Schools and teaching labs need a small robot arm on which students can learn joint control, path planning and simple pick-and-place work at an ordinary bench. The product is a desktop robot arm with five powered axes and a parallel gripper. It is sold from a catalogue.

Students program it and add sensors while it stays fixed to the bench. It moves small parts and sometimes holds a light probe still through part of a lesson. A technician must be able to replace any motor with hand tools. The rooms are dry and heated, at 10 to 35 °C.

| Need | Target or limit |
|---|---|
| Volume | 500 a year |
| Payload, picking and placing | 400 g at 300 mm from the base axis |
| Payload, held for 10 minutes | 100 g at 300 mm |
| Reach to the fingertips | at least 400 mm from the base axis |
| Picking off the bench, gripper pointing straight down | from 150 to 250 mm from the base axis |
| Base rotation | at least 270°; half a turn with full payload in 1.5 s |
| Objects gripped | from a card to 28 mm wide; 400 g without slipping |
| Return to a taught point at 300 mm | within 3 mm |
| Mass without adapter | at most 1.6 kg |
| Base | inside a 230 mm circle |
| Bench fixing | four M4 screws on a 120 mm square, driven from above |
| Supply | existing 12 V, 5 A adapter; 5.5 × 2.1 mm plug, centre positive |
| Programming and sensor ports | usable while the arm is screwed down |
| Emergency | power can be cut from outside the arm's reach |

---

**1. What the payload asks of the joints**

400 g at 300 mm puts 0.4 × 9.81 × 0.3 = 1.18 N m on the shoulder. I estimate 0.5 to 1.2 N m more for the arm's own weight, most when it is stretched out with the gripper pointing down, so the shoulder needs up to 2.4 N m. The elbow needs up to about 1.7 N m and the wrist about 0.72 N m. These loads last seconds. The 100 g probe lasts minutes and asks up to 0.29 + 1.2 = 1.5 N m.

**2. A motor at every joint**

Each axis is driven straight from the horn of a bus servo, which contains motor, gears, angle sensor and driver. Moving the elbow servo down to the base would save 0.126 × 9.81 × 0.15 = 0.19 N m at the shoulder, about a thirteenth. It would add rods and pivots with play, so it loses.

| Axis | Needs | Lasting / stall |
|---|---|---|
| Base | 0.4 N m | 0.5 / 2.5 |
| Shoulder | 2.4 | 1.2 / 6.0 |
| Elbow | 1.7 | 1.2 / 6.0 |
| Wrist pitch | 0.72 | 0.5 / 2.5 |
| Wrist roll | under 0.1, load 20 mm off axis | 0.3 / 1.5 |

I take a fifth of stall as lasting torque. The 2.5 N m servo at the shoulder would work at 96% of stall. The 6 N m servo works at 40%.

For the base, half a turn in 1.5 s with 0.5 s ramps means 180°/s and 6.3 rad/s². With about 0.06 kg m² that takes 0.4 N m.

**3. Link lengths from the bench picks**

The upper arm is 142 mm long with the elbow set 48 mm forward, so its axes are 150 mm apart. The forearm is 142 mm, and wrist to fingertip is 163 mm. In line they reach 455 mm.

With the gripper straight down on the bench, the wrist is 163 mm up, 38 mm above the shoulder axis. A pick at 250 mm puts it 253 mm from the shoulder, of 292 mm available. A pick at 150 mm bends the elbow to 45°, inside its ±90°.

The forward offset lets the forearm fold parallel to the upper arm: 48 − 25 − 14 leaves 9 mm between the side plates and the forearm's bracket. With a straight upper arm, the forearm bracket's web would run into the side plates first.

**4. Keeping the tilting load off the base servo**

Hung on the 22 mm servo horn alone, 2.4 N m would press its rim with about 2.4 / 0.022 = 109 N. A bought ring bearing, 140 mm outside with its balls on a 113.6 mm circle, brings this down to about 21 N. The servo then mainly turns the disc. The middle plate flexes a little to take up the sheets' tolerance in height.

Two bearings on one axis must agree. The coupling plate is reamed to the horn's boss, and its four lobes enter the ring's bore with 0.15 mm of play. The bearing's posts float 0.6 mm each way in the middle plate and are tightened last.

**5. A base that is screwed down from above**

The bottom plate is an octagon 187 mm across flats, 202 mm across corners. The tiers above are 143 mm across flats, so a driver passes straight down to the bench screws. Pads 3 mm thick under these holes stop the screws from bending the plate.

The controller hangs under the middle plate. Its serial, reset and sensor ports face outward between the 30 mm posts. An 80 mm window in the bottom plate gives access from below when the arm is off the bench.

**6. Arm structure: flat plates and bent brackets**

At 500 a year, laser-cut sheet needs no tooling and holes can sit wherever the servos put them.

- Base, upper arm and forearm plates are 4 mm black ABS; wrist and hand plates, the base's spacer ring and its bench pads are 3 mm. Through the middle slot and post holes, the two side plates see about 1.4 MPa at 2.4 N m.
- Hinge brackets are 2 mm 5052 aluminium, bent with a 2 mm inside radius and anodised. They hold each pitch joint on both sides, by the horn and by an idler on a ball bearing. At its slots a leg of the forearm bracket has 2 × (28³ − 17³) / 12 = 2,840 mm⁴. The idler turns freely, so the horn's leg takes the whole 1.7 N m and sees 1,700 × 14 / 2,840 = 8 MPa.
- The forearm bracket's U is too deep for the brake and is formed over a mandrel. Holes near bends are drilled afterwards, so that bending can't distort them.
- A 2 mm aluminium backing plate takes the shoulder bracket's screw heads, which would sink into ABS. The coupling plate is 3 mm aluminium, because it holds M3 threads.

**7. A gripper that closes evenly**

One servo turns a double crank of 11 mm radius. Two 22 mm links pull both fingers along a rail. A rack and pinion would need teeth on both fingers; here two flat links do the work.

The crank stays at least 28° from dead centre. The pads open to 32 mm, and the drive runs 1.2 mm a finger past touching, to take up play and grip a card. Where the crank's leverage is poorest, lasting torque gives 0.3 / (2 × 0.0124) = 12 N a finger before friction. Holding 400 g at a friction coefficient of 0.5 takes 3.9 N.

Rail and fingers are moulded in ABS, because their grooves, hooks and hollow blades can't be cut from sheet. Slides form the undercuts. The links are acetal, running on brass bushes at the crank.

**8. Power and leads**

Two fused 12 V branches leave the controller: one to the base servo, one through the other five in a chain. Each has a slow 3 A fuse, matching the 3 A plugs. The shoulder lead rises through a curved slot in the turntable and loops behind the arm. Every later joint has its own loop.

**Bought parts:** six servos with horns, idler sets, ring bearing, base posts, feet, warning label, connectors, adapter and fasteners.

**Assembly**

1. Address and centre each servo; fit its nuts, the horns of the four larger servos and the idlers of the three pitch joints. Store the gripper servo's torque limit.
2. Build the middle plate with servo, board posts, lower posts and coupling plate.
3. Lower the ring bearing over the lobes and lay on the spacer.
4. Screw bracket and backing plate to the disc, fit the disc, then tighten the bearing's posts.
5. Fit controller, bottom plate, bench pads, feet and warning label.
6. Clamp the large servos between the side plates and screw them into the shoulder bracket.
7. Add forearm, wrist, hand, rail, crank and fingers.
8. The leads are plugged in as each servo and the controller are fitted; check their slack and try each joint slowly.

**Service:** screws and plugs hold every servo, so one comes out with hex keys, a screwdriver and a small spanner for the loose nuts.

**Check against the brief**

| Target | Verdict |
|---|---|
| 500 a year | met by the chosen processes; mould tools not costed |
| 400 g at 300 mm | met in torque for short moves, at 40% of stall or less before acceleration; bending at the roll servo's plastic bush to be tested |
| 100 g for 10 minutes | missed when stretched out with the gripper down, 1.5 N m against 1.2 lasting: the shoulder needs a balance spring or a stronger servo; other poses to be tested |
| Reach | met, 455 mm against 400 |
| Straight-down picks | met, 150 to 250 mm |
| Base rotation | met, 300° against 270° |
| Half turn in 1.5 s | to be tested; calculated torque is sufficient |
| Card to 28 mm | met, 0 to 32 mm |
| 400 g without slipping | to be tested; 12 N against 3.9 N |
| Return within 3 mm | to be tested; gear play decides |
| Mass | met, 1.4 kg of 1.6 |
| Base circle | met, 202 mm of 230 |
| Bench fixing | met, four 5 mm holes on a 120 mm square, their centres 10 mm outside the tiers |
| Supply | plug and voltage met; current in ramped moves to be tested, as holding 400 g takes about 3 A and all servos stalled would draw 13 A |
| Ports | met |
| Cutting power | met at the adapter's mains plug, placed outside the arm's reach |
| Motor replacement | met |
| Dry room, 10 to 35 °C | to be tested at 35 °C under load |

**Trade-offs and open points**

- 400 g can't be held for minutes. It asks up to twice the shoulder's lasting torque, and about 3 A from a branch fused at 3 A.
- There are no brakes, so the arm sinks when power is cut. There is no stop button on it. The adapter's mains plug cuts the power instead. Before the first arm goes to a school, the sinking with 400 g must be measured and shown not to hurt a hand underneath.
- Joint limits are stored in the servos; there are no hard stops.
- Unscrewed, the arm may only run empty and not stretched out. With full payload its centre of mass lies 2.4 / (1.8 × 9.81) = 136 mm out, and the feet bear only 81 mm. Students may load it all the same, so a yellow label on the bottom plate, in front of the tiers, reads "Screw to bench before use". It can't stop a loose arm from tipping, so this point stays open: the base needs a switch that blocks the drives off the bench, unless the buyer, still to be asked, settles for the label.
- The roll servo's plastic output bush carries the hand, so play there reaches the fingertips.
- Stalled wide open at full torque, the gripper would load the moulded rail to an estimated 33 MPa, against 40 MPa at yield. Shut on thin work with the foam crushed, the links would pull about a fifth harder. That makes 33 × 1.2 = 40 MPa, so the gripper servo is limited to half its stall torque, 0.75 N m. This halves the two figures to 17 and 20 MPa, and leaves the 0.3 N m behind the 12 N grip. The limit is stored in the servo, so a replacement must be given it too. Both cases are still to be tested.

design.py (build123d, millimetres) builds the pieces and their assembly, and ends with product, the parts list, where each made piece names the folder of its shop programs. Its other words: bodies: what moves as one, the first standing still; joins: how the copies of a body hold; joints: a tree, each at 0 in the pose drawn; loops: pins that close a linkage; cables: drawn only; order: each copy with the way it comes from, and how far; show: about six seconds of the product at work; yearly: how many are made in a year; spec: the ratings, loads, sizes and flows of such a product; drives: what moves each axis; tools: tool points with their payload. Part 1 of 2:

FILE: design.py
"""Desktop arm: five axes and a parallel gripper, each driven straight from the horn of a bus servo."""
import math
from functools import cache
from types import SimpleNamespace as Sizes

from build123d import *


# Axes, and the pose in which the arm stands (degrees; positive tips a link forward and down)
SHOULDER_Z = 125
UPPER_LENGTH, UPPER_OFFSET = 142, 48
FORE_LENGTH = 142
SHOULDER_POSE, ELBOW_POSE, WRIST_POSE, ROLL_POSE, CRANK_POSE = 10, 29, -40.5, -2, 53
BASE_RANGE, SHOULDER_RANGE, ELBOW_RANGE, WRIST_RANGE, ROLL_RANGE = 150, 90, 90, 100, 150

# Stock and fasteners
PLATE, THIN_PLATE = 4, 3  # black ABS
SHEET, BEND_R = 2, 2  # 5052 aluminium
CLEAR = {2: 2.4, 2.5: 2.9, 3: 3.4}  # clearance holes, ISO 273 medium
PITCH = {2: 0.4, 2.5: 0.45, 3: 0.5}
CAP_HEAD = {2: (3.8, 1.5), 2.5: (4.5, 2), 3: (5.5, 2.5)}  # ISO 4762: head, key
NUT = {2: (4, 1.6), 2.5: (5, 2)}  # ISO 4032: across flats, height
CAPTIVE = {2: (5, 0.3, 0.5), 3: (7, 0.5, 0.8)}  # washers captive on a screw: the plain one's outside and thickness, the spring washer's thickness
POST_AF, POST_THREAD, POST_STUD, POST_DRILL, POST_CHAMFER = 5.5, 8, 6, 10, 0.4
POST_CORNERS = 6.4  # the round that the chamfers start from
WINDOW_GAP = 0.2  # round a servo's cover where it passes through a plate

# Servos. nose, tail and body_end are measured from the output axis; tab, cover and face from the middle of the case
LARGE = Sizes(nose=13, tail=48.1, half=20.1, body=13.8, body_end=41.8, corner=6.5, tab=17, cover=20.5, face=24,  # Dynamixel MX-64
              side=17.3, side_holes=(4, -18, -40), end=45.3, end_holes=11, bay=16,
              horn=28, circle=22, thread=2.5, screw=5, boss=10, centre=3, spline=8, teeth=32)
MEDIUM = Sizes(nose=12, tail=38.6, half=17.8, body=11.6, body_end=32.4, corner=5.5, tab=14.5, cover=17.75, face=21,  # Dynamixel MX-28
               side=15, side_holes=(4, -13, -30), end=35.8, end_holes=8.5, bay=10,
               horn=22, circle=16, thread=2, screw=4, boss=8, centre=2.5, spline=6, teeth=24)
SMALL = Sizes(nose=11.5, tail=38.5, half=16, body=11.1, body_end=35, tab=16, front=18.8, back=19, face=22,  # Dynamixel AX-12A
              cover_half=10.8, cover_from=-7, cover_to=30, side=13.5, side_holes=(6.5, 14.5, 22.5, 30.5), end=36, end_holes=8,
              rail=5.5, wall=2, socket=(5, 19), horn=22, horn_t=4.5, circle=16, thread=2, panel=(13, 0.8, 21), case_screw=(10.5, 32.7), case_head=(3, 1.2))
TAB_T = 3  # tabs of the large and medium servos
# Horns, thrust washers and idler sets are the servo maker's: HN05 for the MX-64, HN07 for the MX-28
HORN_T, HORN_BOSS, HORN_HOLES, HORN_LEAD_IN, INDEX_D, INDEX_R, INDEX_NOTCH = 3, 3, 8, 0.5, 1.5, 7.8, 0.6
SPLINE_DEPTH, SPLINE_LENGTH, SPLINE_RELIEF, SPLINE_PLAY = 0.4, 4, 0.5, 0.005  # each servo's own spline, which its horn comes matched to
WASHER_PLAY, WASHER_RIM, WASHER_T = 0.4, 3.5, 0.5  # thrust washer under a horn
IDLER_BORE, IDLER_D, IDLER_W, IDLER_PRESS = 6, 10, 2.5, 0.01  # MR106 ball bearing
# The bearing slides on a journal of the case. Pushed in, the idler leaves IDLER_FLOAT of room for a bracket to pass; the screws then draw it out to the cheek
JOURNAL_PLAY, JOURNAL_SHOULDER, IDLER_FLOAT, CAP_T = 0.02, 7.4, 0.4, 1.2
EDGE = 0.3  # broken edges and lead-ins of turned pieces
PLUG_W, PLUG_T, PLUG_H, PLUG_SEAT, PLUG_GRIP, WIRE_PITCH, WIRE_D = 8.6, 3.6, 8, 4, 0.04, 2.5, 1.4  # three-pin bus plug, 2.5 mm pitch
BAY_FLOOR, BAY_DEPTH, WIRE_BEND = -5, 5, 5.5  # the bay in a servo's side that holds a plug

# Base
FOOT_D, FOOT_H, FOOT_R = 12, 3.5, 88
BOTTOM_AF, TIER_AF, TOP_TURN, PLATE_CORNER = 187, 143, -7.5, 2
BENCH_HOLE, BENCH_SQUARE, HATCH, HATCH_R = 5, 120, 80, 4
BENCH_PAD_D = 15  # under each bench hole; the feet stand 0.5 higher, until the bench screws squeeze them
LABEL, LABEL_T, LABEL_X = (12, 60), 0.2, 84  # the warning on the bottom plate, in view in front of the tiers
TIE_SLOT, TIE_AT = (10, 3), [(-69.5, -37), (-69.5, -48)]
LOWER_POST, UPPER_POST, TOP_POST, LOWER_POST_R = 30, 20, 15, 73
LEAD_WINDOW, LEAD_WINDOW_AT, SPARE_SQUARE = (15, 9), (-14.5, -41), 63
FAR_WINDOW_AT = (LEAD_WINDOW_AT[0], -LEAD_WINDOW_AT[1])  # passes both leads of the controller
POST_HOLE = 4.2  # the ring bearing's posts float 0.6 each way in the middle plate, and are screwed tight last
RING_D, RING_OUTER_R, RING_INNER_R = 140, 63, 50.5
RING_BORE, RING_T, RACE_R, RACE_GAP, BALL_D, BALLS = 89, 8.5, 56.8, 0.6, 4, 36
TOP_BORE, DISC_D, COUPLING_R = 115, 109, 30
CABLE_SLOT_R, CABLE_SLOT_W, CABLE_SLOT_ANGLE = 41.5, 6, 88
COUPLING_D, SPACER_BORE = 70, 46
PILOT_W, PILOT_ANGLES, PILOT_PLAY, BOSS_PLAY = 12, (60, 120), 0.15, 0.03  # the coupling plate centres the ring bearing on the base horn
BOARD, BOARD_T, BOARD_HOLES, BOARD_HOLE, BOARD_CORNER, BOARD_POST = 61, 1.6, 53, 3.2, 3, 10
SOCKET, SOCKET_AT = (9.9, 4.9, 6), [(-14.5, 27), (-2, 27), (10.5, 27)]  # bus sockets on the board: arm, base, spare
# The serial header, the reset button and the I/O ports are angled. They look outward from the board's edges, between the lower posts,
# so that plugs go in level while the arm is screwed to the bench
SERIAL_AT, RESET_AT, ANALOGUE_AT, DIGITAL_AT = (-26.4, -8.2), (-28.5, -14.5), (21.3, 2), (11, -21.3)
JACK, JACK_AXIS, JACK_AT, JACK_DEEP = (14.4, 9, 11), 6.5, (-31, 15), 9.5  # DC socket 5.5 x 2.1
JACK_LEGS, JACK_LEG = [(JACK_AT[0] + x, JACK_AT[1] + y) for x, y in ((13.7, 0), (7.7, 0), (10.7, -4.7))], 1.6
DC_BARREL, DC_GRIP, DC_LENGTH, CORD_D = 5.5, 9, 28, 3.5
FERRITE_D, FERRITE_L, FERRITE_AT, FERRITE_TURN = 14, 28, (-140, -22), 12
BOTTOM_Z = FOOT_H  # undersides of the three tiers
MIDDLE_Z = BOTTOM_Z + PLATE + LOWER_POST
RING_Z = MIDDLE_Z + PLATE + UPPER_POST + TOP_POST
TOP_Z = RING_Z + RING_T

# Brackets. reach: from the joint's axis to the outside of the web; slots: their middles, from that axis
SHOULDER_BRACKET = Sizes(servo=LARGE, reach=SHOULDER_Z - TOP_Z - PLATE, half=14, tip=13.7, slot=(4.2, 16), slots=(16.5, 27.5), pins=(22, 8), marks=(-90, 0, 90))
FORE_BRACKET = Sizes(servo=LARGE, reach=72, half=14, tip=13.7, slot=(5, 17), slots=(16.5, 27.5, 38.5, 49.5, 60.5), pins=(22, 8), marks=())
WRIST_BRACKET = Sizes(servo=MEDIUM, reach=30, half=12, tip=10.8, slot=(4.2, 10), slots=(14.5, 21.5), pins=(18.7, 8), marks=())  # slots kept off the bend
CHEEK_PAST, CHEEK_TAPER, CHEEK_CORNER, NOTCH_GAP, SLOT_R, PIN_HOLE = 3, 12, 1.5, 0.2, 1, 1.6
LIP_HALF, LIP_H, LIP_LENGTH, RELIEF = 17, 8, 40, 2  # the lips that stiffen the shoulder bracket's web
WEB_BORE, WEB_SLOT, WEB_SLOT_AT = 10, (3, 10), 16
FRAME_HALF, FRAME_LEG = 12.5, 9.4
FRAME_PLAY = 0.3  # lets the pitch servo's tail in between the legs as the brake bends them; the screws then draw the legs to the tabs
FRAME_INSIDE = 2 * MEDIUM.tab + FRAME_PLAY

# Upper arm
SIDE_HALF, SIDE_FORK, SIDE_CHAMFER, SIDE_HEEL = 25, 14, 6.5, 23
SIDE_SLOT, SIDE_SLOT_R, SIDE_SLOTS, SIDE_SLOT_PITCH, SIDE_MIDDLE = (30, 7), 2, 5, 14, 84.5
CROSS_POSTS = [(-20, SIDE_MIDDLE), (20, SIDE_MIDDLE), (-19.5, UPPER_LENGTH)]

# Forearm stack
STACK, STACK_PLATES, NECK_PLATES, STACK_HOLES = (46, 27), 4, 2, (37.6, 21)
STACK_CIRCLE, STACK_BORE = 16, 8  # the four screws on this circle are long enough to pass their nuts with every plate cut from thick sheet
STEP_ARMS, NECK_ARMS = (20, 6, 11, 9), (17, 5.5, 5.5, 14)  # reach across, half height of that arm, half width of the upright arm, scallop
FRAME_X = FORE_BRACKET.reach + (STACK_PLATES + 1 + NECK_PLATES) * PLATE

# Wrist
FORK_HALF, FORK_LOW, FORK_SHOULDER, FORK_KNEE, FORK_TOP, FORK_HOLES = 23, -12, 13, 19.5, 34.5, (36, 16)
ROLL_HALF, ROLL_FOOT, ROLL_LOW, ROLL_WAIST, ROLL_SHOULDER, ROLL_TOP = 21, 13.5, -19.5, -4, 8.5, 12
ROLL_SCREWS = [(-17.5, -1), (17.5, -1), (-10, -15.5), (10, -15.5)]
HORN_ACCESS, ROLL_SPACER_BORE, HEAD_POCKET = 6, 21, 4.4
ROLL_X = WRIST_BRACKET.reach + 2 * THIN_PLATE + SMALL.tab  # middles of the two small servos, from the wrist axis
GRIP_X = ROLL_X + SMALL.face + 3 * THIN_PLATE + SMALL.tab

# Gripper: z runs along the tool from the servo's front tabs, x along the rail
WALL, INSIDE_R, DRAFT, SLIDE_DRAFT, SLIDE_GAP = 2, 0.8, 1, 0.5, 0.15
RAIL_LENGTH, RAIL_HALF, RAIL_INSIDE, RAIL_BACK, RAIL_FRONT = 76, 18, 14.6, 3, 11
GROOVE_FROM, GROOVE_TO, GROOVE_DEPTH, EAR_FLARE, EAR_KNEE = 5.2, 8.4, 1.6, 24, 28
SLIDER_LENGTH, SLIDER_WALL, HOOK_W, BLADE_BLEND = 19, 3, 2.4, 1.5
FINGER_TIP, FINGER_HALF, FINGER_ROOT, FINGER_NOSE, FINGER_RIM = 48, 13.5, 18.5, 3, 1.5
BLADE_WINDOW, BLADE_WINDOW_Z, ROOT_SLOT, ROOT_SLOT_X = (9, 3.5), 17, (2.5, 8), 5
PAD, PAD_T, PAD_R, PAD_Z, OPENING = (25, 23), 3, 1, 33, 32
SQUEEZE = 1.2  # each finger is driven so far past the pads' touching, which takes up the play and presses the foam on thin work
CRANK_R, CRANK_D, CRANK_T, LOBE_R, CRANK_TURN = 11, 22, 3, 3, -60  # CRANK_TURN: from the pivots to the horn's centre mark
LINK_LENGTH, LINK_W, LINK_EYE, LINK_T, PIVOT_PLAY = 22, 6.6, 9, 1.5, 0.3
PIVOT_AT, PIVOT_BOSS, PIN_D, PIN_LENGTH, PIN_CORE = 12, 7.4, 5, 4.5, 2  # the finger's moulded pin
BUSH_D, BUSH_BORE, BUSH_LENGTH, BUSH_PLAY = 3, 2.1, LINK_T + PIVOT_PLAY, 0.2  # the crank's pivots
PAN_HEAD, PIVOT_SCREW, CRANK_SCREW = (4, 1.6), 4, 6  # ISO 7045 M2: head, lengths
NOTCH_AT, NOTCH_W, NOTCH_DEPTH = (4.5, -9.7), 6, 1.6  # lets the other link's screw pass under a closing finger
CRANK_Z = SMALL.face - SMALL.tab
LINK_Z = CRANK_Z + CRANK_T
BOSS_Z = LINK_Z + BUSH_LENGTH
SLIDER_Z = RAIL_FRONT + SLIDE_GAP

UP = (Align.CENTER, Align.CENTER, Align.MIN)
DOWN = (Align.CENTER, Align.CENTER, Align.MAX)


def polar(radius, angle):
    return radius * math.cos(math.radians(angle)), radius * math.sin(math.radians(angle))


def circle_of(radius, count, start=0):
    return [polar(radius, start + k * 360 / count) for k in range(count)]


def corners(width, height):
    return [(x * width / 2, y * height / 2) for x in (-1, 1) for y in (-1, 1)]


def both_sides(half):
    """A closed outline from its right half, listed from the bottom up."""
    return [*half, *((-x, y) for x, y in reversed(half))]


def tab_holes(s, sides=None, ends=True):
    """Screw holes in the tabs of a large or medium servo."""
    along = s.side_holes if sides is None else [s.side_holes[k] for k in sides]
    return [(x, y * s.side) for x in along for y in (-1, 1)] + [(-s.end, y * s.end_holes) for y in (-1, 1) if ends]


def small_tab_holes(*rows):
    return [(x * SMALL.side, SMALL.side_holes[k]) for k in rows for x in (-1, 1)]


def bay_of(s, side):
    """The middle of the plug in a large or medium servo's side."""
    return (s.side_holes[1] + s.side_holes[2]) / 2, side * (s.body - BAY_DEPTH / 2)


LOWER_POSTS = circle_of(LOWER_POST_R, 8, 22.5)
OUTER_RING_HOLES, INNER_RING_HOLES = circle_of(RING_OUTER_R, 6), circle_of(RING_INNER_R, 6)
COUPLING_HOLES = circle_of(COUPLING_R, 6, 30)
BASE_HORN_TURN = 22.5  # sets the base horn's screws between those of the shoulder bracket
BASE_HORN_HOLES = circle_of(MEDIUM.circle / 2, HORN_HOLES, BASE_HORN_TURN)
BRACKET_HOLES = circle_of(LARGE.circle / 2, 4, 45)
WEB_PIN_HOLES = circle_of(MEDIUM.circle / 2, HORN_HOLES, 22.5)
FRAME_HOLES = [(y * MEDIUM.end_holes, FORE_LENGTH - MEDIUM.end - FRAME_X) for y in (-1, 1)]
BASE_SERVO_HOLES = tab_holes(MEDIUM, (0, 2), ends=False)
STACK_CENTRE_HOLES = circle_of(STACK_CIRCLE / 2, 4)
SMALL_HORN_HOLES = circle_of(SMALL.circle / 2, 4)  # AX-12A horn: on the case's axes at the middle of its 300 degrees
CASE_SCREWS = [(x * SMALL.case_screw[0], SMALL.case_screw[1]) for x in (-1, 1)]
CRANK_HOLES, CRANK_PINS = circle_of(SMALL.circle / 2, 2, CRANK_TURN + 90), circle_of(CRANK_R, 2)


def cheek_holes(s):
    """The five horn screws that a bracket's cheek takes; x points to the web."""
    return [polar(s.circle / 2, angle) for angle in range(-90, 91, 45)]


def cheek_pin_holes(b):
    """The small holes in a bracket's cheek; x points to the web."""
    return [(b.pins[0], y * b.pins[1]) for y in (-1, 1)] + [polar(INDEX_R, angle) for angle in b.marks]


# ---------------------------------------------------------------- base

def octagon(across_flats, turn=22.5):
    with BuildSketch() as outline:
        RegularPolygon(across_flats / 2, 8, major_radius=False, rotation=turn)
        fillet(outline.vertices(), PLATE_CORNER)
    return outline.sketch


def make_bottom_plate():
    with BuildPart() as plate:
        extrude(octagon(BOTTOM_AF), PLATE)
        with BuildSketch():
            RectangleRounded(HATCH, HATCH, HATCH_R)  # gives a hand access to the controller
            with Locations(TIE_AT):
                Rectangle(*TIE_SLOT)
        extrude(amount=PLATE, mode=Mode.SUBTRACT)
        with Locations(corners(BENCH_SQUARE, BENCH_SQUARE)):
            Hole(BENCH_HOLE / 2)
        with Locations(LOWER_POSTS):
            Hole(CLEAR[3] / 2)
    return plate.part


def make_bench_pad():
    with BuildPart() as pad:
        Cylinder(BENCH_PAD_D / 2, THIN_PLATE, align=UP)
        Hole(BENCH_HOLE / 2)
    return pad.part


def make_middle_plate():
    s = MEDIUM
    with BuildPart() as plate:
        extrude(octagon(TIER_AF), PLATE)
        with BuildSketch():
            with Locations(((s.nose - s.body_end) / 2, 0)):
                RectangleRounded(s.nose + s.body_end + 2 * WINDOW_GAP, 2 * (s.body + WINDOW_GAP), 1)  # locates the base servo
            with Locations(LEAD_WINDOW_AT, FAR_WINDOW_AT):
                Rectangle(*LEAD_WINDOW)
        extrude(amount=PLATE, mode=Mode.SUBTRACT)
        with Locations(LOWER_POSTS + corners(BOARD_HOLES, BOARD_HOLES)):
            Hole(CLEAR[3] / 2)
        with Locations(OUTER_RING_HOLES):
            Hole(POST_HOLE / 2)
        with Locations(BASE_SERVO_HOLES + corners(SPARE_SQUARE, SPARE_SQUARE)):
            Hole(CLEAR[2.5] / 2)
    return plate.part


def make_top_ring():
    with BuildPart() as ring:
        extrude(octagon(TIER_AF, TOP_TURN), PLATE)
        Hole(TOP_BORE / 2)
        with Locations(OUTER_RING_HOLES):
            Hole(CLEAR[3] / 2)
    return ring.part


def make_turntable_disc():
    with BuildPart() as disc:
        Cylinder(DISC_D / 2, PLATE, align=UP)
        with BuildSketch(Plane.XZ.rotated((0, 0, 180 - CABLE_SLOT_ANGLE / 2))):
            with Locations((CABLE_SLOT_R, PLATE / 2)):
                Rectangle(CABLE_SLOT_W, PLATE)
        revolve(axis=Axis.Z, revolution_arc=CABLE_SLOT_ANGLE, mode=Mode.SUBTRACT)
        Hole(WEB_BORE / 2)
        with Locations(INNER_RING_HOLES + COUPLING_HOLES):
            Hole(CLEAR[3] / 2)
        with Locations(BRACKET_HOLES):
            Hole(CLEAR[2.5] / 2)
    return disc.part


def make_coupling_plate():
    """Its bore sits on the horn's boss and its four lobes in the ring bearing's bore, so that both turn about one axis."""
    with BuildPart() as plate:
        with BuildSketch():
            for angle in PILOT_ANGLES:
                Rectangle(RING_BORE, PILOT_W, rotation=angle)
            Circle((RING_BORE - PILOT_PLAY) / 2, mode=Mode.INTERSECT)
            Circle(COUPLING_D / 2)
        extrude(amount=THIN_PLATE)
        fillet(plate.edges().filter_by(Axis.Z), CHEEK_CORNER)
        Hole((MEDIUM.boss + BOSS_PLAY) / 2)
        with Locations(BASE_HORN_HOLES):
            Hole(CLEAR[2] / 2)
        with Locations(COUPLING_HOLES):
            Hole(3 / 2)  # M3
    return plate.part


def make_backing_plate():
    """Takes the heads of the shoulder bracket's screws, and spreads the arm's moment over the underside of the disc."""
    with BuildPart() as plate:
        Cylinder(COUPLING_D / 2, SHEET, align=UP)
        Hole(WEB_BORE / 2)
        with Locations(COUPLING_HOLES):
            Hole(CLEAR[3] / 2)
        with Locations(BRACKET_HOLES):
            Hole(CLEAR[2.5] / 2)
    return plate.part


def make_spacer_ring():
    with BuildPart() as ring:
        Cylinder(COUPLING_D / 2, THIN_PLATE, align=UP)
        Hole(SPACER_BORE / 2)
        with Locations(COUPLING_HOLES):
            Hole(CLEAR[3] / 2)
    return ring.part


def make_controller_board():
    with BuildPart() as board:
        with BuildSketch():
            RectangleRounded(BOARD, BOARD, BOARD_CORNER)
        extrude(amount=BOARD_T)
        with Locations(corners(BOARD_HOLES, BOARD_HOLES)):
            Hole(BOARD_HOLE / 2)
        with Locations(JACK_LEGS):
            Hole(JACK_LEG / 2)
    return board.part


# ---------------------------------------------------------------- brackets: the web lies on z = 0, the legs stand up

def channel(inside, height, plane):
    """The section of a bent U, `inside` wide between its legs."""
    with BuildSketch(plane) as section:
        Rectangle(inside + 2 * SHEET, height, align=(Align.CENTER, Align.MIN))
        fillet(section.vertices().group_by(Axis.Y)[0], BEND_R + SHEET)
        with Locations((0, SHEET + height)):
            RectangleRounded(inside, 2 * height, BEND_R, mode=Mode.SUBTRACT)
    return section.sketch


def cheek(b):
    """A hinge bracket's cheek, with the notch that takes the horn's boss."""
    s, end = b.servo, b.reach + CHEEK_PAST
    with BuildSketch(Plane.YZ) as outline:
        Polygon(*both_sides([(b.half, 0), (b.half, end - CHEEK_TAPER), (b.tip, end)]), align=None)
        with Locations((0, end)):
            SlotCenterToCenter(2 * CHEEK_PAST, s.boss + 2 * NOTCH_GAP, rotation=90, mode=Mode.SUBTRACT)
        fillet(outline.vertices().group_by(Axis.Y)[-1], CHEEK_CORNER)
        with Locations([(0, b.reach - at) for at in b.slots]):
            RectangleRounded(b.slot[1], b.slot[0], SLOT_R, mode=Mode.SUBTRACT)
        with Locations([(y, b.reach - x) for x, y in cheek_holes(s)]):
            Circle(CLEAR[s.thread] / 2, mode=Mode.SUBTRACT)
        with Locations([(y, b.reach - x) for x, y in cheek_pin_holes(b)]):
            Circle(PIN_HOLE / 2, mode=Mode.SUBTRACT)
    return outline.sketch


def hinge_bracket(b):
    with BuildPart() as bracket:
        extrude(channel(2 * b.servo.face, b.reach + CHEEK_PAST, Plane.XZ), b.half, both=True)
        extrude(cheek(b), b.servo.face + SHEET, both=True, mode=Mode.INTERSECT)
    return bracket.part


def make_shoulder_bracket():
    b, web = SHOULDER_BRACKET, LIP_HALF - SHEET - BEND_R
    with BuildPart() as bracket:
        add(hinge_bracket(b))
        with BuildSketch():
            with Locations(corners(0, 2 * (web + b.half))[:2]):
                Rectangle(LIP_LENGTH, 2 * b.half)
            with Locations(corners(LIP_LENGTH + RELIEF, 2 * b.half)):
                SlotCenterToCenter(2 * (b.half - web), RELIEF, rotation=90)  # bend reliefs
        extrude(amount=SHEET, mode=Mode.SUBTRACT)
        extrude(channel(2 * (LIP_HALF - SHEET), LIP_H, Plane.YZ), LIP_LENGTH / 2, both=True)
        with BuildSketch():
            Circle(WEB_BORE / 2)
            with Locations(circle_of(LARGE.circle / 2, HORN_HOLES)):
                Circle(LARGE.thread / 2)  # M2.5
            with Locations(WEB_PIN_HOLES):
                Circle(PIN_HOLE / 2)
            with Locations((-WEB_SLOT_AT, 0), (WEB_SLOT_AT, 0)):
                RectangleRounded(*WEB_SLOT, SLOT_R)
        extrude(amount=SHEET, mode=Mode.SUBTRACT)
    return bracket.part


def make_forearm_bracket():
    with BuildPart() as bracket:
        add(hinge_bracket(FORE_BRACKET))
        with BuildSketch():
            Circle(STACK_BORE / 2)
            with Locations(corners(*STACK_HOLES) + STACK_CENTRE_HOLES):
                Circle(CLEAR[2.5] / 2)
        extrude(amount=SHEET, mode=Mode.SUBTRACT)
    return bracket.part


def make_wrist_bracket():
    with BuildPart() as bracket:
        add(hinge_bracket(WRIST_BRACKET))
        with BuildSketch():
            Circle(STACK_BORE / 2)
            with Locations(corners(*FORK_HOLES)):
                Circle(2 / 2)  # M2
        extrude(amount=SHEET, mode=Mode.SUBTRACT)
    return bracket.part


def make_servo_frame():
    with BuildPart() as frame:
        extrude(channel(FRAME_INSIDE, FRAME_LEG, Plane.XZ), FRAME_HALF, both=True)
        fillet(frame.edges().filter_by(Axis.X).group_by(Axis.Z)[-1], CHEEK_CORNER)
        with BuildSketch(Plane.YZ):
            with Locations(FRAME_HOLES):
                Circle(CLEAR[2.5] / 2)
        extrude(amount=FRAME_INSIDE / 2 + SHEET, both=True, mode=Mode.SUBTRACT)
        with BuildSketch():
            Circle(STACK_BORE / 2)
            with Locations(STACK_CENTRE_HOLES):
                Circle(CLEAR[2.5] / 2)
        extrude(amount=SHEET, mode=Mode.SUBTRACT)
    return frame.part


# ---------------------------------------------------------------- arm plates

def make_side_plate():
    """The L of the upper arm: the shoulder axis is at the origin, and a fork at each end grips a servo."""
    s, w, c = LARGE, SIDE_HALF, SIDE_CHAMFER
    gap, root = s.body + WINDOW_GAP, s.body_end + WINDOW_GAP
    x, y, tip = UPPER_OFFSET, UPPER_LENGTH, UPPER_OFFSET - SIDE_FORK
    with BuildPart() as plate:
        with BuildSketch():
            Polygon((-w, SIDE_FORK + c), (c - w, SIDE_FORK), (-gap, SIDE_FORK), (-gap, root), (gap, root), (gap, SIDE_FORK),
                    (w - c, SIDE_FORK), (w, SIDE_FORK + c), (w, y - w + c - (tip - w)), (tip, y - w + c), (tip, y - gap),
                    (x - root, y - gap), (x - root, y + gap), (tip, y + gap), (tip, y + w - c), (tip - c, y + w),
                    (SIDE_HEEL - w, y + w), (-w, y + w - SIDE_HEEL), align=None)
            with Locations((0, SIDE_MIDDLE)), GridLocations(0, SIDE_SLOT_PITCH, 1, SIDE_SLOTS):
                RectangleRounded(*SIDE_SLOT, SIDE_SLOT_R, mode=Mode.SUBTRACT)
        extrude(amount=PLATE)
        with Locations([p for u, v in tab_holes(s, (1,)) for p in ((v, -u), (x + u, y + v))]):
            Hole(CLEAR[2.5] / 2)
        with Locations(CROSS_POSTS):
            Hole(CLEAR[3] / 2)
    return plate.part


def make_cross_post():
    """A standoff as long as a large servo is wide over its tabs."""
    length, core = 2 * LARGE.tab, 3 - PITCH[3]
    with BuildPart() as post:
        add(make_post(length))
        for end in (Plane.XY, Plane.XY.offset(length).reverse()):  # the tap drill runs on past the thread
            with Locations(end):
                Cylinder(core / 2, POST_DRILL, align=UP, mode=Mode.SUBTRACT)
            with Locations(end.offset(POST_DRILL)):
                Cone(core / 2, 0, 0.3 * core, align=UP, mode=Mode.SUBTRACT)
    return post.part


def make_stack_plate():
    with BuildPart() as plate:
        with BuildSketch():
            RectangleRounded(*STACK, 1)
        extrude(amount=PLATE)
        Hole(STACK_BORE / 2)
        with Locations(corners(*STACK_HOLES) + STACK_CENTRE_HOLES):
            Hole(CLEAR[2.5] / 2)
    return plate.part


def cross_plate(across, low, narrow, scallop):
    """A stack plate whose corners are scalloped to pass the heads of the corner screws."""
    high = STACK[1] / 2
    with BuildPart() as plate:
        with BuildSketch():
            with BuildLine():
                Polyline((across, 0), (across, low))
                RadiusArc((across, low), (narrow, high), scallop)
                Polyline((narrow, high), (0, high), (0, 0), (across, 0))
            make_face()
            mirror(about=Plane.XZ)
            mirror(about=Plane.YZ)
        extrude(amount=PLATE)
        Hole(STACK_BORE / 2)
        with Locations(STACK_CENTRE_HOLES):
            Hole(CLEAR[2.5] / 2)
    return plate.part


def make_step_plate():
    return cross_plate(*STEP_ARMS)


def make_neck_plate():
    return cross_plate(*NECK_ARMS)


def prongs():
    """The right half of a fork's top, which lies on a small servo's rear tabs and passes its cover."""
    gap = SMALL.cover_half + WINDOW_GAP
    return [(SMALL.half, FORK_TOP), (gap, FORK_TOP), (gap, SMALL.cover_from - WINDOW_GAP)]


def make_wrist_fork():
    with BuildPart() as fork:
        with BuildSketch():
            Polygon(*both_sides([(FORK_HALF, FORK_LOW), (FORK_HALF, FORK_SHOULDER), (SMALL.half, FORK_KNEE), *prongs()]), align=None)
        extrude(amount=THIN_PLATE)
        with Locations(corners(*FORK_HOLES) + small_tab_holes(1, 2, 3)):
            Hole(CLEAR[2] / 2)
    return fork.part


def roll_outline(top):
    """The outline of the three plates on the roll horn; its flanks slope in at 45 degrees, up to `top`."""
    return [(ROLL_FOOT, ROLL_LOW), (ROLL_HALF, ROLL_WAIST), (ROLL_HALF, ROLL_SHOULDER), (ROLL_HALF - (top - ROLL_SHOULDER), top)]


def make_roll_plate():
    with BuildPart() as plate:
        with BuildSketch():
            Polygon(*both_sides(roll_outline(ROLL_TOP)), align=None)
        extrude(amount=THIN_PLATE)
        Hole(HORN_ACCESS / 2)
        with Locations(SMALL_HORN_HOLES + ROLL_SCREWS):
            Hole(CLEAR[2] / 2)
    return plate.part


def make_roll_spacer():
    with BuildPart() as plate:
        with BuildSketch():
            Polygon(*both_sides(roll_outline(ROLL_TOP)), align=None)
        extrude(amount=THIN_PLATE)
        Hole(ROLL_SPACER_BORE / 2)  # room for the heads of the horn screws
        with Locations(small_tab_holes(0)):
            Hole(HEAD_POCKET / 2)
        with Locations(ROLL_SCREWS):
            Hole(CLEAR[2] / 2)
    return plate.part


def make_gripper_fork():
    with BuildPart() as fork:
        with BuildSketch():
            Polygon(*both_sides(roll_outline(ROLL_SHOULDER + ROLL_HALF - SMALL.half) + prongs()), align=None)
        extrude(amount=THIN_PLATE)
        with Locations(ROLL_SCREWS + small_tab_holes(0, 1, 2, 3)):
            Hole(CLEAR[2] / 2)
    return fork.part


# ---------------------------------------------------------------- gripper

def make_gripper_rail():
    s, floor = SMALL, RAIL_BACK + WALL
    inner = s.cover_half + WINDOW_GAP
    low = s.side_holes[0] - 4
    with BuildPart() as rail:
        with BuildSketch(Plane.XY.offset(RAIL_BACK)):
            Rectangle(RAIL_LENGTH, 2 * RAIL_HALF)
        extrude(amount=RAIL_FRONT - RAIL_BACK, taper=DRAFT)
        with BuildSketch(Plane.XY.offset(floor)):
            Rectangle(2 * RAIL_LENGTH, 2 * RAIL_INSIDE)
        extrude(amount=RAIL_FRONT, taper=-DRAFT, mode=Mode.SUBTRACT)
        fillet(rail.edges().filter_by(Axis.X).filter_by_position(Axis.Z, floor - 0.1, floor + 0.1), INSIDE_R)
        with Locations([(0, y * RAIL_HALF, GROOVE_FROM) for y in (-1, 1)]):
            Box(RAIL_LENGTH, 2 * GROOVE_DEPTH, GROOVE_TO - GROOVE_FROM, align=UP, mode=Mode.SUBTRACT)
        with BuildSketch():  # ears, which lie on the servo's front tabs
            Polygon((inner, low), (s.half, low), (s.half, RAIL_HALF - WALL), (EAR_FLARE, RAIL_HALF - WALL), (EAR_FLARE, RAIL_HALF + 1),
                    (s.half, EAR_KNEE), (s.half, FORK_TOP), (inner, FORK_TOP), align=None)
            mirror(about=Plane.YZ)
        extrude(amount=RAIL_BACK)
        with Locations((0, 0, RAIL_BACK)):
            Cylinder(s.horn / 2 + 0.5, WALL, align=UP, mode=Mode.SUBTRACT)
            with Locations(small_tab_holes(0)):
                Cylinder(HEAD_POCKET / 2, WALL, align=UP, mode=Mode.SUBTRACT)
        with Locations(small_tab_holes(0, 3)):
            Hole(CLEAR[2] / 2)
    return rail.part


def head_notch():
    """The room for a pivot screw's head in the underside of a finger, with a round end and a rounded floor."""
    with BuildPart(mode=Mode.PRIVATE) as notch:
        with BuildSketch(Plane.XY.offset(SLIDER_Z - 1)):
            with Locations((0, NOTCH_AT[1])):
                SlotCenterToCenter(2 * NOTCH_AT[0], NOTCH_W)
        extrude(amount=1 + NOTCH_DEPTH)
        fillet(notch.edges().group_by(Axis.Z)[-1], INSIDE_R)
    return notch.part


def make_finger():
    """Its gripping face is x = 0; the slider hooks into both grooves of the rail, and the blade is hollow from outside."""
    front, inside = SLIDER_Z + SLIDER_WALL, RAIL_HALF + SLIDE_GAP
    hook, catch, tooth = GROOVE_TO - SLIDE_GAP - HOOK_W, GROOVE_TO - SLIDE_GAP, RAIL_HALF - GROOVE_DEPTH + SLIDE_GAP
    root, foot = front - 1, FINGER_HALF + BLADE_BLEND + 0.5
    with BuildPart() as finger:
        with BuildSketch(Plane.YZ) as blade:  # its foot blends into the slider
            Polygon(*both_sides([(foot, root), (foot, front - 0.1), (FINGER_HALF, front - 0.1), (FINGER_HALF, FINGER_TIP)]), align=None)
            fillet(blade.vertices().group_by(Axis.Y)[1].sort_by(Axis.X)[1:3], BLADE_BLEND)
        extrude(amount=FINGER_ROOT, taper=DRAFT)
        with BuildSketch(Plane.XZ):
            Polygon((0, root), (FINGER_ROOT, root), (FINGER_ROOT, front + BLADE_BLEND), (FINGER_NOSE, FINGER_TIP), (0, FINGER_TIP), align=None)
        extrude(amount=foot, both=True, mode=Mode.INTERSECT)
        with BuildSketch(Plane.YZ.offset(WALL)):
            Polygon(*both_sides([(FINGER_HALF - WALL, root), (FINGER_HALF - WALL, FINGER_TIP - FINGER_RIM)]), align=None)
        extrude(amount=FINGER_ROOT, taper=-SLIDE_DRAFT, mode=Mode.SUBTRACT)
        with BuildSketch(Plane.YZ):
            Polygon(*both_sides([(inside, SLIDER_Z), (inside, catch), (tooth, catch), (tooth, hook),
                                 (inside + SLIDER_WALL, hook), (inside + SLIDER_WALL, front)]), align=None)
        extrude(amount=SLIDER_LENGTH, taper=SLIDE_DRAFT)
        pocket_floor = finger.faces().filter_by(Plane.YZ).filter_by_position(Axis.X, WALL - 0.1, WALL + 0.1)
        fillet(pocket_floor.edges().filter_by(Axis.Z, tolerance=1), INSIDE_R)
        with Locations((0, 0, BLADE_WINDOW_Z)):
            Box(2 * WALL, *BLADE_WINDOW, mode=Mode.SUBTRACT)
        add(head_notch(), mode=Mode.SUBTRACT)
        with Locations((ROOT_SLOT_X, 0, SLIDER_Z - 1)):
            Box(*ROOT_SLOT, SLIDER_WALL + 2, align=UP, mode=Mode.SUBTRACT)
        with Locations((PIVOT_AT, 0, BOSS_Z)):  # boss and pin for the link
            Cylinder(PIVOT_BOSS / 2, SLIDER_Z + 1 - BOSS_Z, align=UP)
            Cylinder(PIN_D / 2, PIN_LENGTH, align=DOWN)
        chamfer(finger.edges().filter_by(GeomType.CIRCLE).sort_by(Axis.Z)[0], EDGE)
        with BuildSketch(Plane.XY.offset(BOSS_Z - PIN_LENGTH)):
            with Locations((PIVOT_AT, 0)):
                Circle(PIN_CORE / 2)
        extrude(amount=front, taper=DRAFT, mode=Mode.SUBTRACT)
    return finger.part


def make_finger_pad():
    with BuildPart() as pad:
        with BuildSketch():
            RectangleRounded(*PAD, PAD_R)
        extrude(amount=PAD_T)
    return pad.part


def make_crank():
    flank = math.degrees(math.acos((CRANK_D / 2 - LOBE_R) / CRANK_R))  # where the straight flanks leave hub and lobe
    (a, b), (c, d) = polar(CRANK_D / 2, flank), polar(LOBE_R, flank)
    with BuildPart() as crank:
        with BuildSketch():
            Circle(CRANK_D / 2)
            with Locations(CRANK_PINS):
                Circle(LOBE_R)
            Polygon(*both_sides([(a, -b), (CRANK_R + c, -d), (CRANK_R + c, d), (a, b)]), align=None)
        extrude(amount=CRANK_T)
        Hole(HORN_ACCESS / 2)
        with Locations(CRANK_HOLES):
            Hole(CLEAR[2] / 2)
        with Locations(CRANK_PINS):
            Hole(2 / 2)  # M2
    return crank.part


def make_link():
    with BuildPart() as link:
        with BuildSketch():
            with Locations((LINK_LENGTH / 2, 0)):
                SlotCenterToCenter(LINK_LENGTH, LINK_W)
            with Locations((LINK_LENGTH, 0)):
                Circle(LINK_EYE / 2)
        extrude(amount=LINK_T)
        Hole((BUSH_D + BUSH_PLAY) / 2)
        with Locations((LINK_LENGTH, 0)):
            Hole((PIN_D + PIVOT_PLAY) / 2)
    return link.part


def make_pivot_bush():
    with BuildPart() as bush:
        Cylinder(BUSH_D / 2, BUSH_LENGTH, align=UP)
        Hole(BUSH_BORE / 2)
    return bush.part


# ---------------------------------------------------------------- bought units

def plug_outline(plane, grip=PLUG_GRIP):
    """Two cut corners key a bus plug to its socket, which grips its flats."""
    with BuildSketch(plane) as outline:
        Rectangle(PLUG_W, PLUG_T - grip)
        chamfer(outline.vertices().group_by(Axis.Y)[0], 0.8)
    return outline.sketch


def bay_plane(s, side):
    return Plane((*bay_of(s, side), BAY_FLOOR - PLUG_SEAT), x_dir=(side, 0, 0), z_dir=(0, 0, 1))


def small_socket_plane(side):
    return Plane((side * SMALL.socket[0], SMALL.socket[1], PLUG_H - 1.5 - SMALL.back), x_dir=(0, side, 0), z_dir=(0, 0, -1))


def servo_case(s):
    """A large or medium servo: z is the output axis, the horn is on top, and the motor lies toward -x."""
    inner, (flats, nut) = s.tab - TAB_T, NUT[2.5]
    middle, length = (s.nose - s.body_end) / 2, s.nose + s.body_end
    seat = s.face - HORN_T - WASHER_T - 0.05
    with BuildPart() as case:
        with BuildSketch(Plane.XY.offset(-s.cover)):
            with Locations((middle, 0)):
                RectangleRounded(length, 2 * s.body, 1.5)
        extrude(amount=2 * s.cover)
        chamfer(case.edges().group_by(Axis.Z)[0] + case.edges().group_by(Axis.Z)[-1], 0.5)
        with BuildSketch(Plane.XY.offset(inner - nut - 0.6), Plane.XY.offset(nut + 0.3 - inner)):  # seams of the two covers
            with Locations((middle, 0)):
                Rectangle(length + 1, 2 * s.body + 1)
                RectangleRounded(length - 0.6, 2 * s.body - 0.6, 1.2, mode=Mode.SUBTRACT)
        extrude(amount=0.3, mode=Mode.SUBTRACT)
        with BuildSketch(Plane.XY.offset(inner), Plane.XY.offset(-s.tab)) as flange:
            with Locations(((s.nose - s.tail) / 2, 0)):
                Rectangle(s.nose + s.tail, 2 * s.half)
            chamfer(flange.vertices(), s.corner)
        extrude(amount=TAB_T)
        chamfer([e for e in case.edges().group_by(Axis.X)[0] if abs(e.center().Z) > s.tab - 0.1], 0.4)
        with BuildSketch(Plane.XY.offset(inner - nut), Plane.XY.offset(-inner)):  # pockets that keep the nuts from turning
            with Locations([(x, y - math.copysign(1.2, y)) for x, y in tab_holes(s, ends=False)]):
                Rectangle(flats + 2.1, 5)
            with Locations([(1.2 - s.end, y * s.end_holes) for y in (-1, 1)]):
                Rectangle(5, flats + 2.1)
            with Locations(tab_holes(s, ends=False)):
                Rectangle(flats + 0.1, 6, mode=Mode.SUBTRACT)
            with Locations(tab_holes(s, ())):
                Rectangle(6, flats + 0.1, mode=Mode.SUBTRACT)
        extrude(amount=nut)
        with Locations(tab_holes(s)):
            Hole(2.7 / 2)
        for side in (-1, 1):
            with Locations((bay_of(s, side)[0], side * s.body, BAY_FLOOR)):
                Box(s.bay, 2 * BAY_DEPTH, inner - nut - 1 - BAY_FLOOR, align=UP, mode=Mode.SUBTRACT)
            extrude(plug_outline(bay_plane(s, side)), PLUG_SEAT, mode=Mode.SUBTRACT)
        with Locations((0, 0, seat)):
            Cylinder(s.spline / 2 + WASHER_RIM + 0.2, 1, align=UP, mode=Mode.SUBTRACT)
            Cylinder(s.spline / 2 + 0.03, s.cover / 2, align=DOWN, mode=Mode.SUBTRACT)
        with Locations((0, 0, IDLER_W + IDLER_FLOAT - s.face)):  # the journal that centres the idler's bearing, and its shoulder
            Cylinder(JOURNAL_SHOULDER / 2, 2, align=UP)
            Cylinder((IDLER_BORE - JOURNAL_PLAY) / 2, IDLER_W + 2 * IDLER_FLOAT, align=DOWN)
        chamfer(case.edges().group_by(Axis.Z)[0], EDGE)
        with Locations((0, 0, -IDLER_FLOAT - s.face)):
            Cylinder(3 / 2, 8, align=UP, mode=Mode.SUBTRACT)
    return case.part


def servo_output(s):
    start = s.face - HORN_T
    with BuildPart() as shaft:
        with Locations((0, 0, start - 0.1)):
            Cylinder(s.spline / 2, s.cover / 2 + WASHER_T - 0.1, align=DOWN)
        with BuildSketch(Plane.XY.offset(start - 0.1)):
            Polygon(*spline_points(s, SPLINE_PLAY), align=None)
        extrude(amount=SPLINE_LENGTH - 0.2)
        with Locations((0, 0, start + SPLINE_LENGTH + SPLINE_RELIEF)):
            Cylinder(s.spline / 2 - SPLINE_DEPTH - 0.2, 1, align=DOWN)
            Cylinder(s.centre / 2, 8, align=DOWN, mode=Mode.SUBTRACT)
    return shaft.part


def spline_points(s, play=0):
    return [polar(s.spline / 2 - SPLINE_DEPTH * (k % 2) - play, k * 180 / s.teeth) for k in range(2 * s.teeth)]


def horn(s):
    """The side toward the case lies on z = 0. A notch in the rim marks the middle of the servo's travel."""
    with BuildPart() as part:
        Cylinder(s.horn / 2, HORN_T, align=UP)
        chamfer(part.edges().group_by(Axis.Z)[-1], HORN_LEAD_IN)
        Cylinder(s.boss / 2, HORN_T + HORN_BOSS, align=UP)
        chamfer(part.edges().group_by(Axis.Z)[-1], EDGE)
        Hole(CLEAR[s.centre] / 2)
        Cylinder(s.spline / 2 - SPLINE_DEPTH, SPLINE_LENGTH + SPLINE_RELIEF, align=UP, mode=Mode.SUBTRACT)
        with BuildSketch():
            Polygon(*spline_points(s), align=None)
        extrude(amount=SPLINE_LENGTH, mode=Mode.SUBTRACT)
        with Locations(circle_of(s.circle / 2, HORN_HOLES)):
            Hole(s.thread / 2)  # tapped
        with Locations((-s.horn / 2, 0)):
            Box(INDEX_NOTCH, INDEX_NOTCH, HORN_T, align=UP, mode=Mode.SUBTRACT)
        if s is LARGE:
            with Locations((-INDEX_R, 0)):
                Hole(INDEX_D / 2)
    return part.part


def thrust_washer(s):
    return tube(s.spline + WASHER_PLAY, s.spline + 2 * WASHER_RIM, WASHER_T)


def idler(s):
    with BuildPart() as part:
        Cylinder(s.horn / 2, IDLER_W, align=UP)
        chamfer(part.edges().group_by(Axis.Z)[-1], HORN_LEAD_IN)
        Hole((IDLER_D - IDLER_PRESS) / 2)
        with Locations(circle_of(s.circle / 2, HORN_HOLES)):
            Hole(s.thread / 2)  # tapped
    return part.part


def idler_cap(s):
    """Screwed to the journal's end, it keeps the idler on; it guides the cheek's notch as the horn's boss does on the other side."""
    with BuildPart() as cap:
        with Locations((0, 0, EDGE)):
            Cylinder(s.boss / 2, CAP_T - EDGE, align=UP)
        chamfer(cap.edges().group_by(Axis.Z)[-1], EDGE)
        Cylinder(JOURNAL_SHOULDER / 2, EDGE, align=UP)
        Hole((CLEAR[3] - WINDOW_GAP) / 2)
    return cap.part


def make_small_servo_case():
    """z is the output axis, the horn is on top, and the motor lies toward +y."""
    s, (flats, nut) = SMALL, NUT[2]
    first, last = s.side_holes[0] - 4, s.side_holes[-1] + 4
    ends = [(x * s.end_holes, s.end) for x in (-1, 1)]
    with BuildPart() as case:
        with BuildSketch(Plane.XY.offset(-s.tab)) as body:
            with Locations((0, (s.body_end - s.nose) / 2)):
                Rectangle(2 * s.body, s.nose + s.body_end)
            chamfer(body.vertices(), 1.5)
        extrude(amount=2 * s.tab)
        with BuildSketch(Plane.XY.offset(s.tab - s.rail - 0.3), Plane.XY.offset(s.rail - s.tab)) as seam:
            add(offset(body.sketch_local, 1, mode=Mode.PRIVATE))
            add(offset(body.sketch_local, -0.3, mode=Mode.PRIVATE), mode=Mode.SUBTRACT)
        extrude(amount=0.3, mode=Mode.SUBTRACT)
        for top, low, way in ((s.front, -s.nose, 1), (s.back, s.cover_from, -1)):
            with BuildSketch(Plane.XY.offset(way * s.tab)):
                with Locations((0, (s.cover_to + low) / 2)):
                    RectangleRounded(2 * s.cover_half, s.cover_to - low, 1.5)
            extrude(amount=way * (top - s.tab))
        with BuildSketch(Plane.XY.offset(s.tab - s.rail), Plane.XY.offset(-s.tab)):  # rails and lugs for the nuts
            Polygon((s.body - 1, first), (s.half - 1, first), (s.half, first + 1), (s.half, last - 1.5), (s.half - 1.5, last), (s.body + 0.5, last + 0.5),
                    (s.end_holes + 2, s.tail), (s.end_holes - 2, s.tail), (s.end_holes - 4, s.body_end), (s.end_holes - 4, last - 1), (s.body - 1, last - 1), align=None)
            mirror(about=Plane.YZ)
        extrude(amount=s.rail)
        with BuildSketch(Plane.XY.offset(s.tab - s.wall - nut - 0.2), Plane.XY.offset(s.wall - s.tab)):
            with Locations([(x + math.copysign(0.6, x), y) for x, y in small_tab_holes(0, 1, 2, 3)]):
                Rectangle(6, flats + 0.1)
            with Locations([(x, y + 0.6) for x, y in ends]):
                Rectangle(flats + 0.1, 6)
        extrude(amount=nut + 0.2, mode=Mode.SUBTRACT)
        with BuildSketch(Plane.XY.offset(s.tab - s.rail), Plane.XY.offset(s.wall - s.tab)):  # the pockets open toward the middle
            with Locations([(x + math.copysign(1.9, x), y) for x, y in small_tab_holes(0, 1, 2, 3)]):
                Rectangle(6, 2.2)
        extrude(amount=s.rail - s.wall, mode=Mode.SUBTRACT)
        with BuildSketch(Plane.XY.offset(s.tab - s.rail), Plane.XY.offset(-s.tab)):
            with Locations(small_tab_holes(0, 1, 2, 3) + ends):
                Circle(2.2 / 2)
            with Locations([(x * s.half, (a + b) / 2) for x in (-1, 1) for a, b in zip(s.side_holes, s.side_holes[1:])]):
                Rectangle(2, 1)  # notches between the tabs
        extrude(amount=s.rail, mode=Mode.SUBTRACT)
        with Locations((0, 0, s.face - s.horn_t)):
            Cylinder(s.horn / 2 + 0.1, s.horn_t, align=UP, mode=Mode.SUBTRACT)
            Cylinder(8.1 / 2, 10, align=DOWN, mode=Mode.SUBTRACT)
        for side in (-1, 1):
            extrude(plug_outline(small_socket_plane(side)), PLUG_H, mode=Mode.SUBTRACT)
        with Locations((0, s.body_end, 0)):  # the raised panel between the lugs of the tail
            Box(s.panel[0], 2 * s.panel[1], s.panel[2])
        with Locations([(x, y, s.tab) for x, y in CASE_SCREWS]):
            Cylinder(s.case_head[0] / 2 + 0.1, s.case_head[1], align=DOWN, mode=Mode.SUBTRACT)
    return case.part


def make_small_servo_screw():  # the head of a screw that closes the case
    d, height = SMALL.case_head
    with BuildPart() as head:
        Cylinder(d / 2, height - 0.1, align=UP)
        fillet(head.edges().group_by(Axis.Z)[-1], height / 2)
        with BuildSketch(Plane.XY.offset(height)):
            Rectangle(1.6, 0.4)
            Rectangle(0.4, 1.6)
        extrude(amount=-0.7, mode=Mode.SUBTRACT)
    return head.part


def make_small_servo_output():
    s = SMALL
    with BuildPart() as output:
        with Locations((0, 0, s.face)):
            Cylinder(s.horn / 2, s.horn_t - 0.1, align=DOWN)
            with Locations(SMALL_HORN_HOLES):
                Hole(s.thread / 2)
            Cylinder(8 / 2, s.horn_t + 9.9, align=DOWN)
            Hole(HORN_ACCESS / 2, 2)
    return output.part


def make_ring_bearing_outer():
    with BuildPart() as ring:
        Cylinder(RING_D / 2, RING_T, align=UP)
        Hole(RACE_R + RACE_GAP / 2)
        chamfer(ring.edges().filter_by(GeomType.CIRCLE), EDGE)
        with Locations((0, 0, RING_T / 2)):
            Torus(RACE_R, BALL_D / 2 + 0.05, mode=Mode.SUBTRACT)
        with Locations(OUTER_RING_HOLES):
            Hole(CLEAR[3] / 2)
    return ring.part


def make_ring_bearing_inner():
    with BuildPart() as ring:
        Cylinder(RACE_R - RACE_GAP / 2, RING_T, align=UP)
        Hole(RING_BORE / 2)
        chamfer(ring.edges().filter_by(GeomType.CIRCLE), EDGE)
        with Locations((0, 0, RING_T / 2)), PolarLocations(RACE_R, BALLS, 5):
            Sphere(BALL_D / 2, rotation=(0, 90, 0))
        with Locations(INNER_RING_HOLES):
            Hole(3 / 2)  # M3
    return ring.part


def tube(bore, outside, length):
    with BuildPart() as part:
        Cylinder(outside / 2, length, align=UP)
        Hole(bore / 2)
    return part.part


def make_bus_plug():
    with BuildPart() as plug:
        extrude(plug_outline(Plane.XY, 0), PLUG_H)
        with Locations((0, 0, PLUG_H)), GridLocations(WIRE_PITCH, 0, 3, 1):
            Hole(WIRE_D / 2 + 0.1, 1)
    return plug.part

def make_bus_socket():
    with BuildPart() as socket:
        Box(*SOCKET, align=UP)
        extrude(plug_outline(Plane.XY.offset(SOCKET[2] - PLUG_SEAT)), PLUG_SEAT, mode=Mode.SUBTRACT)
    return socket.part


def make_power_socket():
    """Its mouth is at x = 0 and looks toward -x."""
    with BuildPart() as socket:
        Box(*JACK, align=(Align.MIN, Align.CENTER, Align.MIN))
        with Locations(Plane.YZ.shift_origin((0, 0, JACK_AXIS))):
            Cylinder(DC_BARREL / 2, JACK_DEEP, align=UP, mode=Mode.SUBTRACT)
            with Locations((0, 0, 1)):
                Cylinder(2 / 2, JACK_DEEP, align=UP)
    return socket.part


def make_power_plug():
    with BuildPart() as plug:
        Cylinder(DC_BARREL / 2, JACK_DEEP, align=DOWN)
        Hole(2.1 / 2)
        Cylinder(DC_GRIP / 2, DC_LENGTH - 10, align=UP)
        with Locations((0, 0, DC_LENGTH - 10)):
            Cone(DC_GRIP / 2 - 1, CORD_D / 2 + 0.8, 10, align=UP)
    return plug.part


def make_ferrite_sleeve():
    with BuildPart() as sleeve:
        Cylinder(FERRITE_D / 2, FERRITE_L - 6)
        fillet(sleeve.edges().filter_by(GeomType.CIRCLE), 2.5)
        Cylinder(CORD_D, FERRITE_L)
        for way in (-1, 1):
            with Locations((0, 0, way * (FERRITE_L / 2 - 6.5))), PolarLocations(FERRITE_D / 2, 8):  # dimples of the moulding
                Cylinder(0.7, 1.6, rotation=(0, 90, 0), mode=Mode.SUBTRACT)
            with BuildSketch(Plane.XY.offset(way * (FERRITE_L / 2 - 1.5))):  # a groove lets each end flex
                Circle(CORD_D + 1)
                Circle(CORD_D - 0.7, mode=Mode.SUBTRACT)
            extrude(amount=0.4, both=True, mode=Mode.SUBTRACT)
        Hole(CORD_D / 2)
    return sleeve.part


def make_warning_label():
    with BuildPart() as label:
        Box(*LABEL, LABEL_T, align=UP)
    return label.part


def make_foot():
    with BuildPart() as foot:
        Cone(FOOT_D / 2 - 0.95, FOOT_D / 2, FOOT_H, align=DOWN)
    return foot.part


@cache
def make_screw(d, length):
    head, key = CAP_HEAD[d]
    with BuildPart() as screw:
        Cylinder(head / 2, d, align=UP)
        Cylinder(d / 2, length, align=DOWN)
        chamfer(screw.edges().group_by(Axis.Z)[-1] + screw.edges().group_by(Axis.Z)[0], d / 10)
        with BuildSketch(Plane.XY.offset(d)):
            RegularPolygon(key / 2, 6, major_radius=False)
        extrude(amount=-0.55 * d, mode=Mode.SUBTRACT)
    return screw.part


def make_washer_screw(d, length):
    """A cap screw with a spring washer and a plain washer captive under its head; z = 0 is the plain washer's underside."""
    outside, plain, spring = CAPTIVE[d]
    with BuildPart() as screw:
        Cylinder(outside / 2, plain, align=UP)
        Cylinder(d, plain + spring, align=UP)
        with Locations((0, 0, plain + spring)):
            add(make_screw(d, length))
    return screw.part


def make_pan_screw(length):
    with BuildPart() as screw:
        Cylinder(PAN_HEAD[0] / 2, PAN_HEAD[1], align=UP)
        fillet(screw.edges().group_by(Axis.Z)[-1], PAN_HEAD[1] / 2)
        Cylinder(2 / 2, length, align=DOWN)
        with BuildSketch(Plane.XY.offset(PAN_HEAD[1])):  # cross recess
            Rectangle(2, 0.5)
            Rectangle(0.5, 2)
        extrude(amount=-1, mode=Mode.SUBTRACT)
    return screw.part


@cache
def make_nut(d):
    with BuildPart() as nut:
        with BuildSketch():
            RegularPolygon(NUT[d][0] / 2, 6, major_radius=False)
            Circle(d / 2, mode=Mode.SUBTRACT)
        extrude(amount=NUT[d][1])
    return nut.part


@cache
def make_post(length, stud=False):
    """A hexagon standoff, M3, standing on z = 0."""
    with BuildPart() as post:
        with BuildSketch():
            RegularPolygon(POST_AF / 2, 6, major_radius=False)
        extrude(amount=length)
        with BuildPart(mode=Mode.INTERSECT) as turned:
            Cylinder(POST_CORNERS / 2, length, align=UP)
            chamfer(turned.edges().filter_by(GeomType.CIRCLE), POST_CHAMFER)
        with Locations((0, 0, length)):
            Cylinder(3 / 2, POST_THREAD, align=DOWN, mode=Mode.SUBTRACT)
        if stud:
            Cylinder(3 / 2, POST_STUD, align=DOWN)
        else:
            Cylinder(3 / 2, POST_THREAD, align=UP, mode=Mode.SUBTRACT)
    return post.part


# ---------------------------------------------------------------- where the pieces go, in the order of assembly

TABLE = Location()
UPPER = Pos(0, 0, SHOULDER_Z) * Rot(0, SHOULDER_POSE, 0)  # z runs along the upper arm
FORE = UPPER * Pos(UPPER_OFFSET, 0, UPPER_LENGTH) * Rot(0, ELBOW_POSE, 0)  # x runs along the forearm
WRIST = FORE * Pos(FORE_LENGTH, 0, 0) * Rot(0, WRIST_POSE, 0)  # x runs along the tool
HAND = WRIST * Rot(ROLL_POSE, 0, 0)
FLIP = Rot(180, 0, 0)
SIDEWAYS = Rot(90, 0, 0)  # turns z toward the horn side, -y
ALONG = Location(Plane.YZ)  # turns z along a link, and y up
BASE_SERVO = Pos(0, 0, MIDDLE_Z + PLATE + MEDIUM.tab)
SHOULDER_SERVO = UPPER * SIDEWAYS * Rot(0, 0, -90)
ELBOW_SERVO = UPPER * Pos(UPPER_OFFSET, 0, UPPER_LENGTH) * SIDEWAYS
PITCH_SERVO = FORE * Pos(FORE_LENGTH, 0, 0) * SIDEWAYS
ROLL_SERVO = WRIST * ALONG * Pos(0, 0, ROLL_X)
ROLL_HORN = HAND * ALONG * Pos(0, 0, ROLL_X)
GRIP_SERVO = HAND * ALONG * Pos(0, 0, GRIP_X)
SHOULDER_HORN, ELBOW_HORN, PITCH_HORN = Pos(0, 0, SHOULDER_Z) * SIDEWAYS * Rot(0, 0, -90), FORE * SIDEWAYS, WRIST * SIDEWAYS
GRIPPER = GRIP_SERVO * Pos(0, 0, SMALL.tab)
SIDES = (("far", GRIPPER), ("near", GRIPPER * Rot(0, 0, 180)))
CRANK = GRIPPER * Rot(0, 0, CRANK_POSE)
CONTROLLER = Pos(0, 0, MIDDLE_Z - BOARD_POST) * FLIP  # hangs with its parts downward
ARM_PLUG, BASE_PLUG = (CONTROLLER * Pos(*at, BOARD_T + SOCKET[2] - PLUG_SEAT) for at in SOCKET_AT[:2])
POWER_SOCKET = CONTROLLER * Pos(*JACK_AT, BOARD_T)
POWER_PLUG = POWER_SOCKET * Pos(0, 0, JACK_AXIS) * Rot(0, -90, 0)
FERRITE = Pos(*FERRITE_AT, FERRITE_D / 2) * Rot(0, 0, FERRITE_TURN) * Rot(0, -90, 0)


def crank_angle(opening):
    """Where the crank stands when the pads are so far apart."""
    pivot = opening / 2 + PAD_T + PIVOT_AT
    return math.degrees(math.acos((pivot ** 2 + CRANK_R ** 2 - LINK_LENGTH ** 2) / (2 * pivot * CRANK_R)))


CRANK_PIN = polar(CRANK_R, CRANK_POSE)
LINK_ANGLE = -math.degrees(math.asin(CRANK_PIN[1] / LINK_LENGTH))
FINGER_X = CRANK_PIN[0] + polar(LINK_LENGTH, LINK_ANGLE)[0] - PIVOT_AT
PLACES, BODIES, JOINS = {}, {"frame": []}, []


def point(frame, x=0, y=0, z=0):
    return [round(v, 3) for v in (frame * Pos(x, y, z)).position]


def heading(frame, x=0, y=0, z=1):
    return [round(v, 5) for v in ((frame * Pos(x, y, z)).position - frame.position).normalized()]


def over(frame, points, z, turn=Location()):
    return [frame * Pos(x, y, z) * turn for x, y in points]


def put(piece, body, places, way=(0, 0, 1), travel=20):
    """Places copies of a piece on a body, and gives the step that brings them in; `way` is in the piece's own axes."""
    places = places if isinstance(places, list) else [places]
    earlier = PLACES.setdefault(piece, [])
    names = [f"{piece}-{len(earlier) + k + 1}" for k in range(len(places))]
    earlier += places
    BODIES.setdefault(body, []).extend(names)
    return {"put": names, "from": heading(places[0], *way), "travel": travel}


def screws(d, length, body, places, kind=""):
    return put(f"Screw M{d}x{length}{kind}", body, places, travel=length + 2)


def unit(fixed, moving):
    return {**fixed, "put": fixed["put"] + moving["put"]}


def joined(step, how, other):
    """Joins a step's copies to another copy, or to those of another step, one to one."""
    others = other["put"] if isinstance(other, dict) else [other] * len(step["put"])
    JOINS.extend([a, b, how] for a, b in zip(step["put"], others))
    return step


def group(name, steps, frame, way=(0, 0, 1), travel=60):
    return [{"group": name, "steps": steps}, {"put": ["@" + name], "from": heading(frame, *way), "travel": travel}]


def tab_nuts(s, body, case, holes, faces=(1, -1)):
    """The nuts that slide into a large or medium servo's pockets, from its sides and its tail."""
    steps = []
    for x, y in holes:
        turn = 180 if x == -s.end else math.copysign(90, y)
        heights = [s.tab - TAB_T - NUT[2.5][1] if face > 0 else TAB_T - s.tab for face in faces]
        steps.append(put("Nut M2.5", body, [case * Pos(x, y, z) * Rot(0, 0, turn) for z in heights], (1, 0, 0), 8))
    return steps


def small_nuts(body, case, rows, face):
    z = SMALL.tab - SMALL.wall - NUT[2][1] if face > 0 else SMALL.wall - SMALL.tab
    return [put("Nut M2", body, over(case, small_tab_holes(*rows)[k::2], z), (side, 0, 0), 8) for k, side in enumerate((-1, 1))]
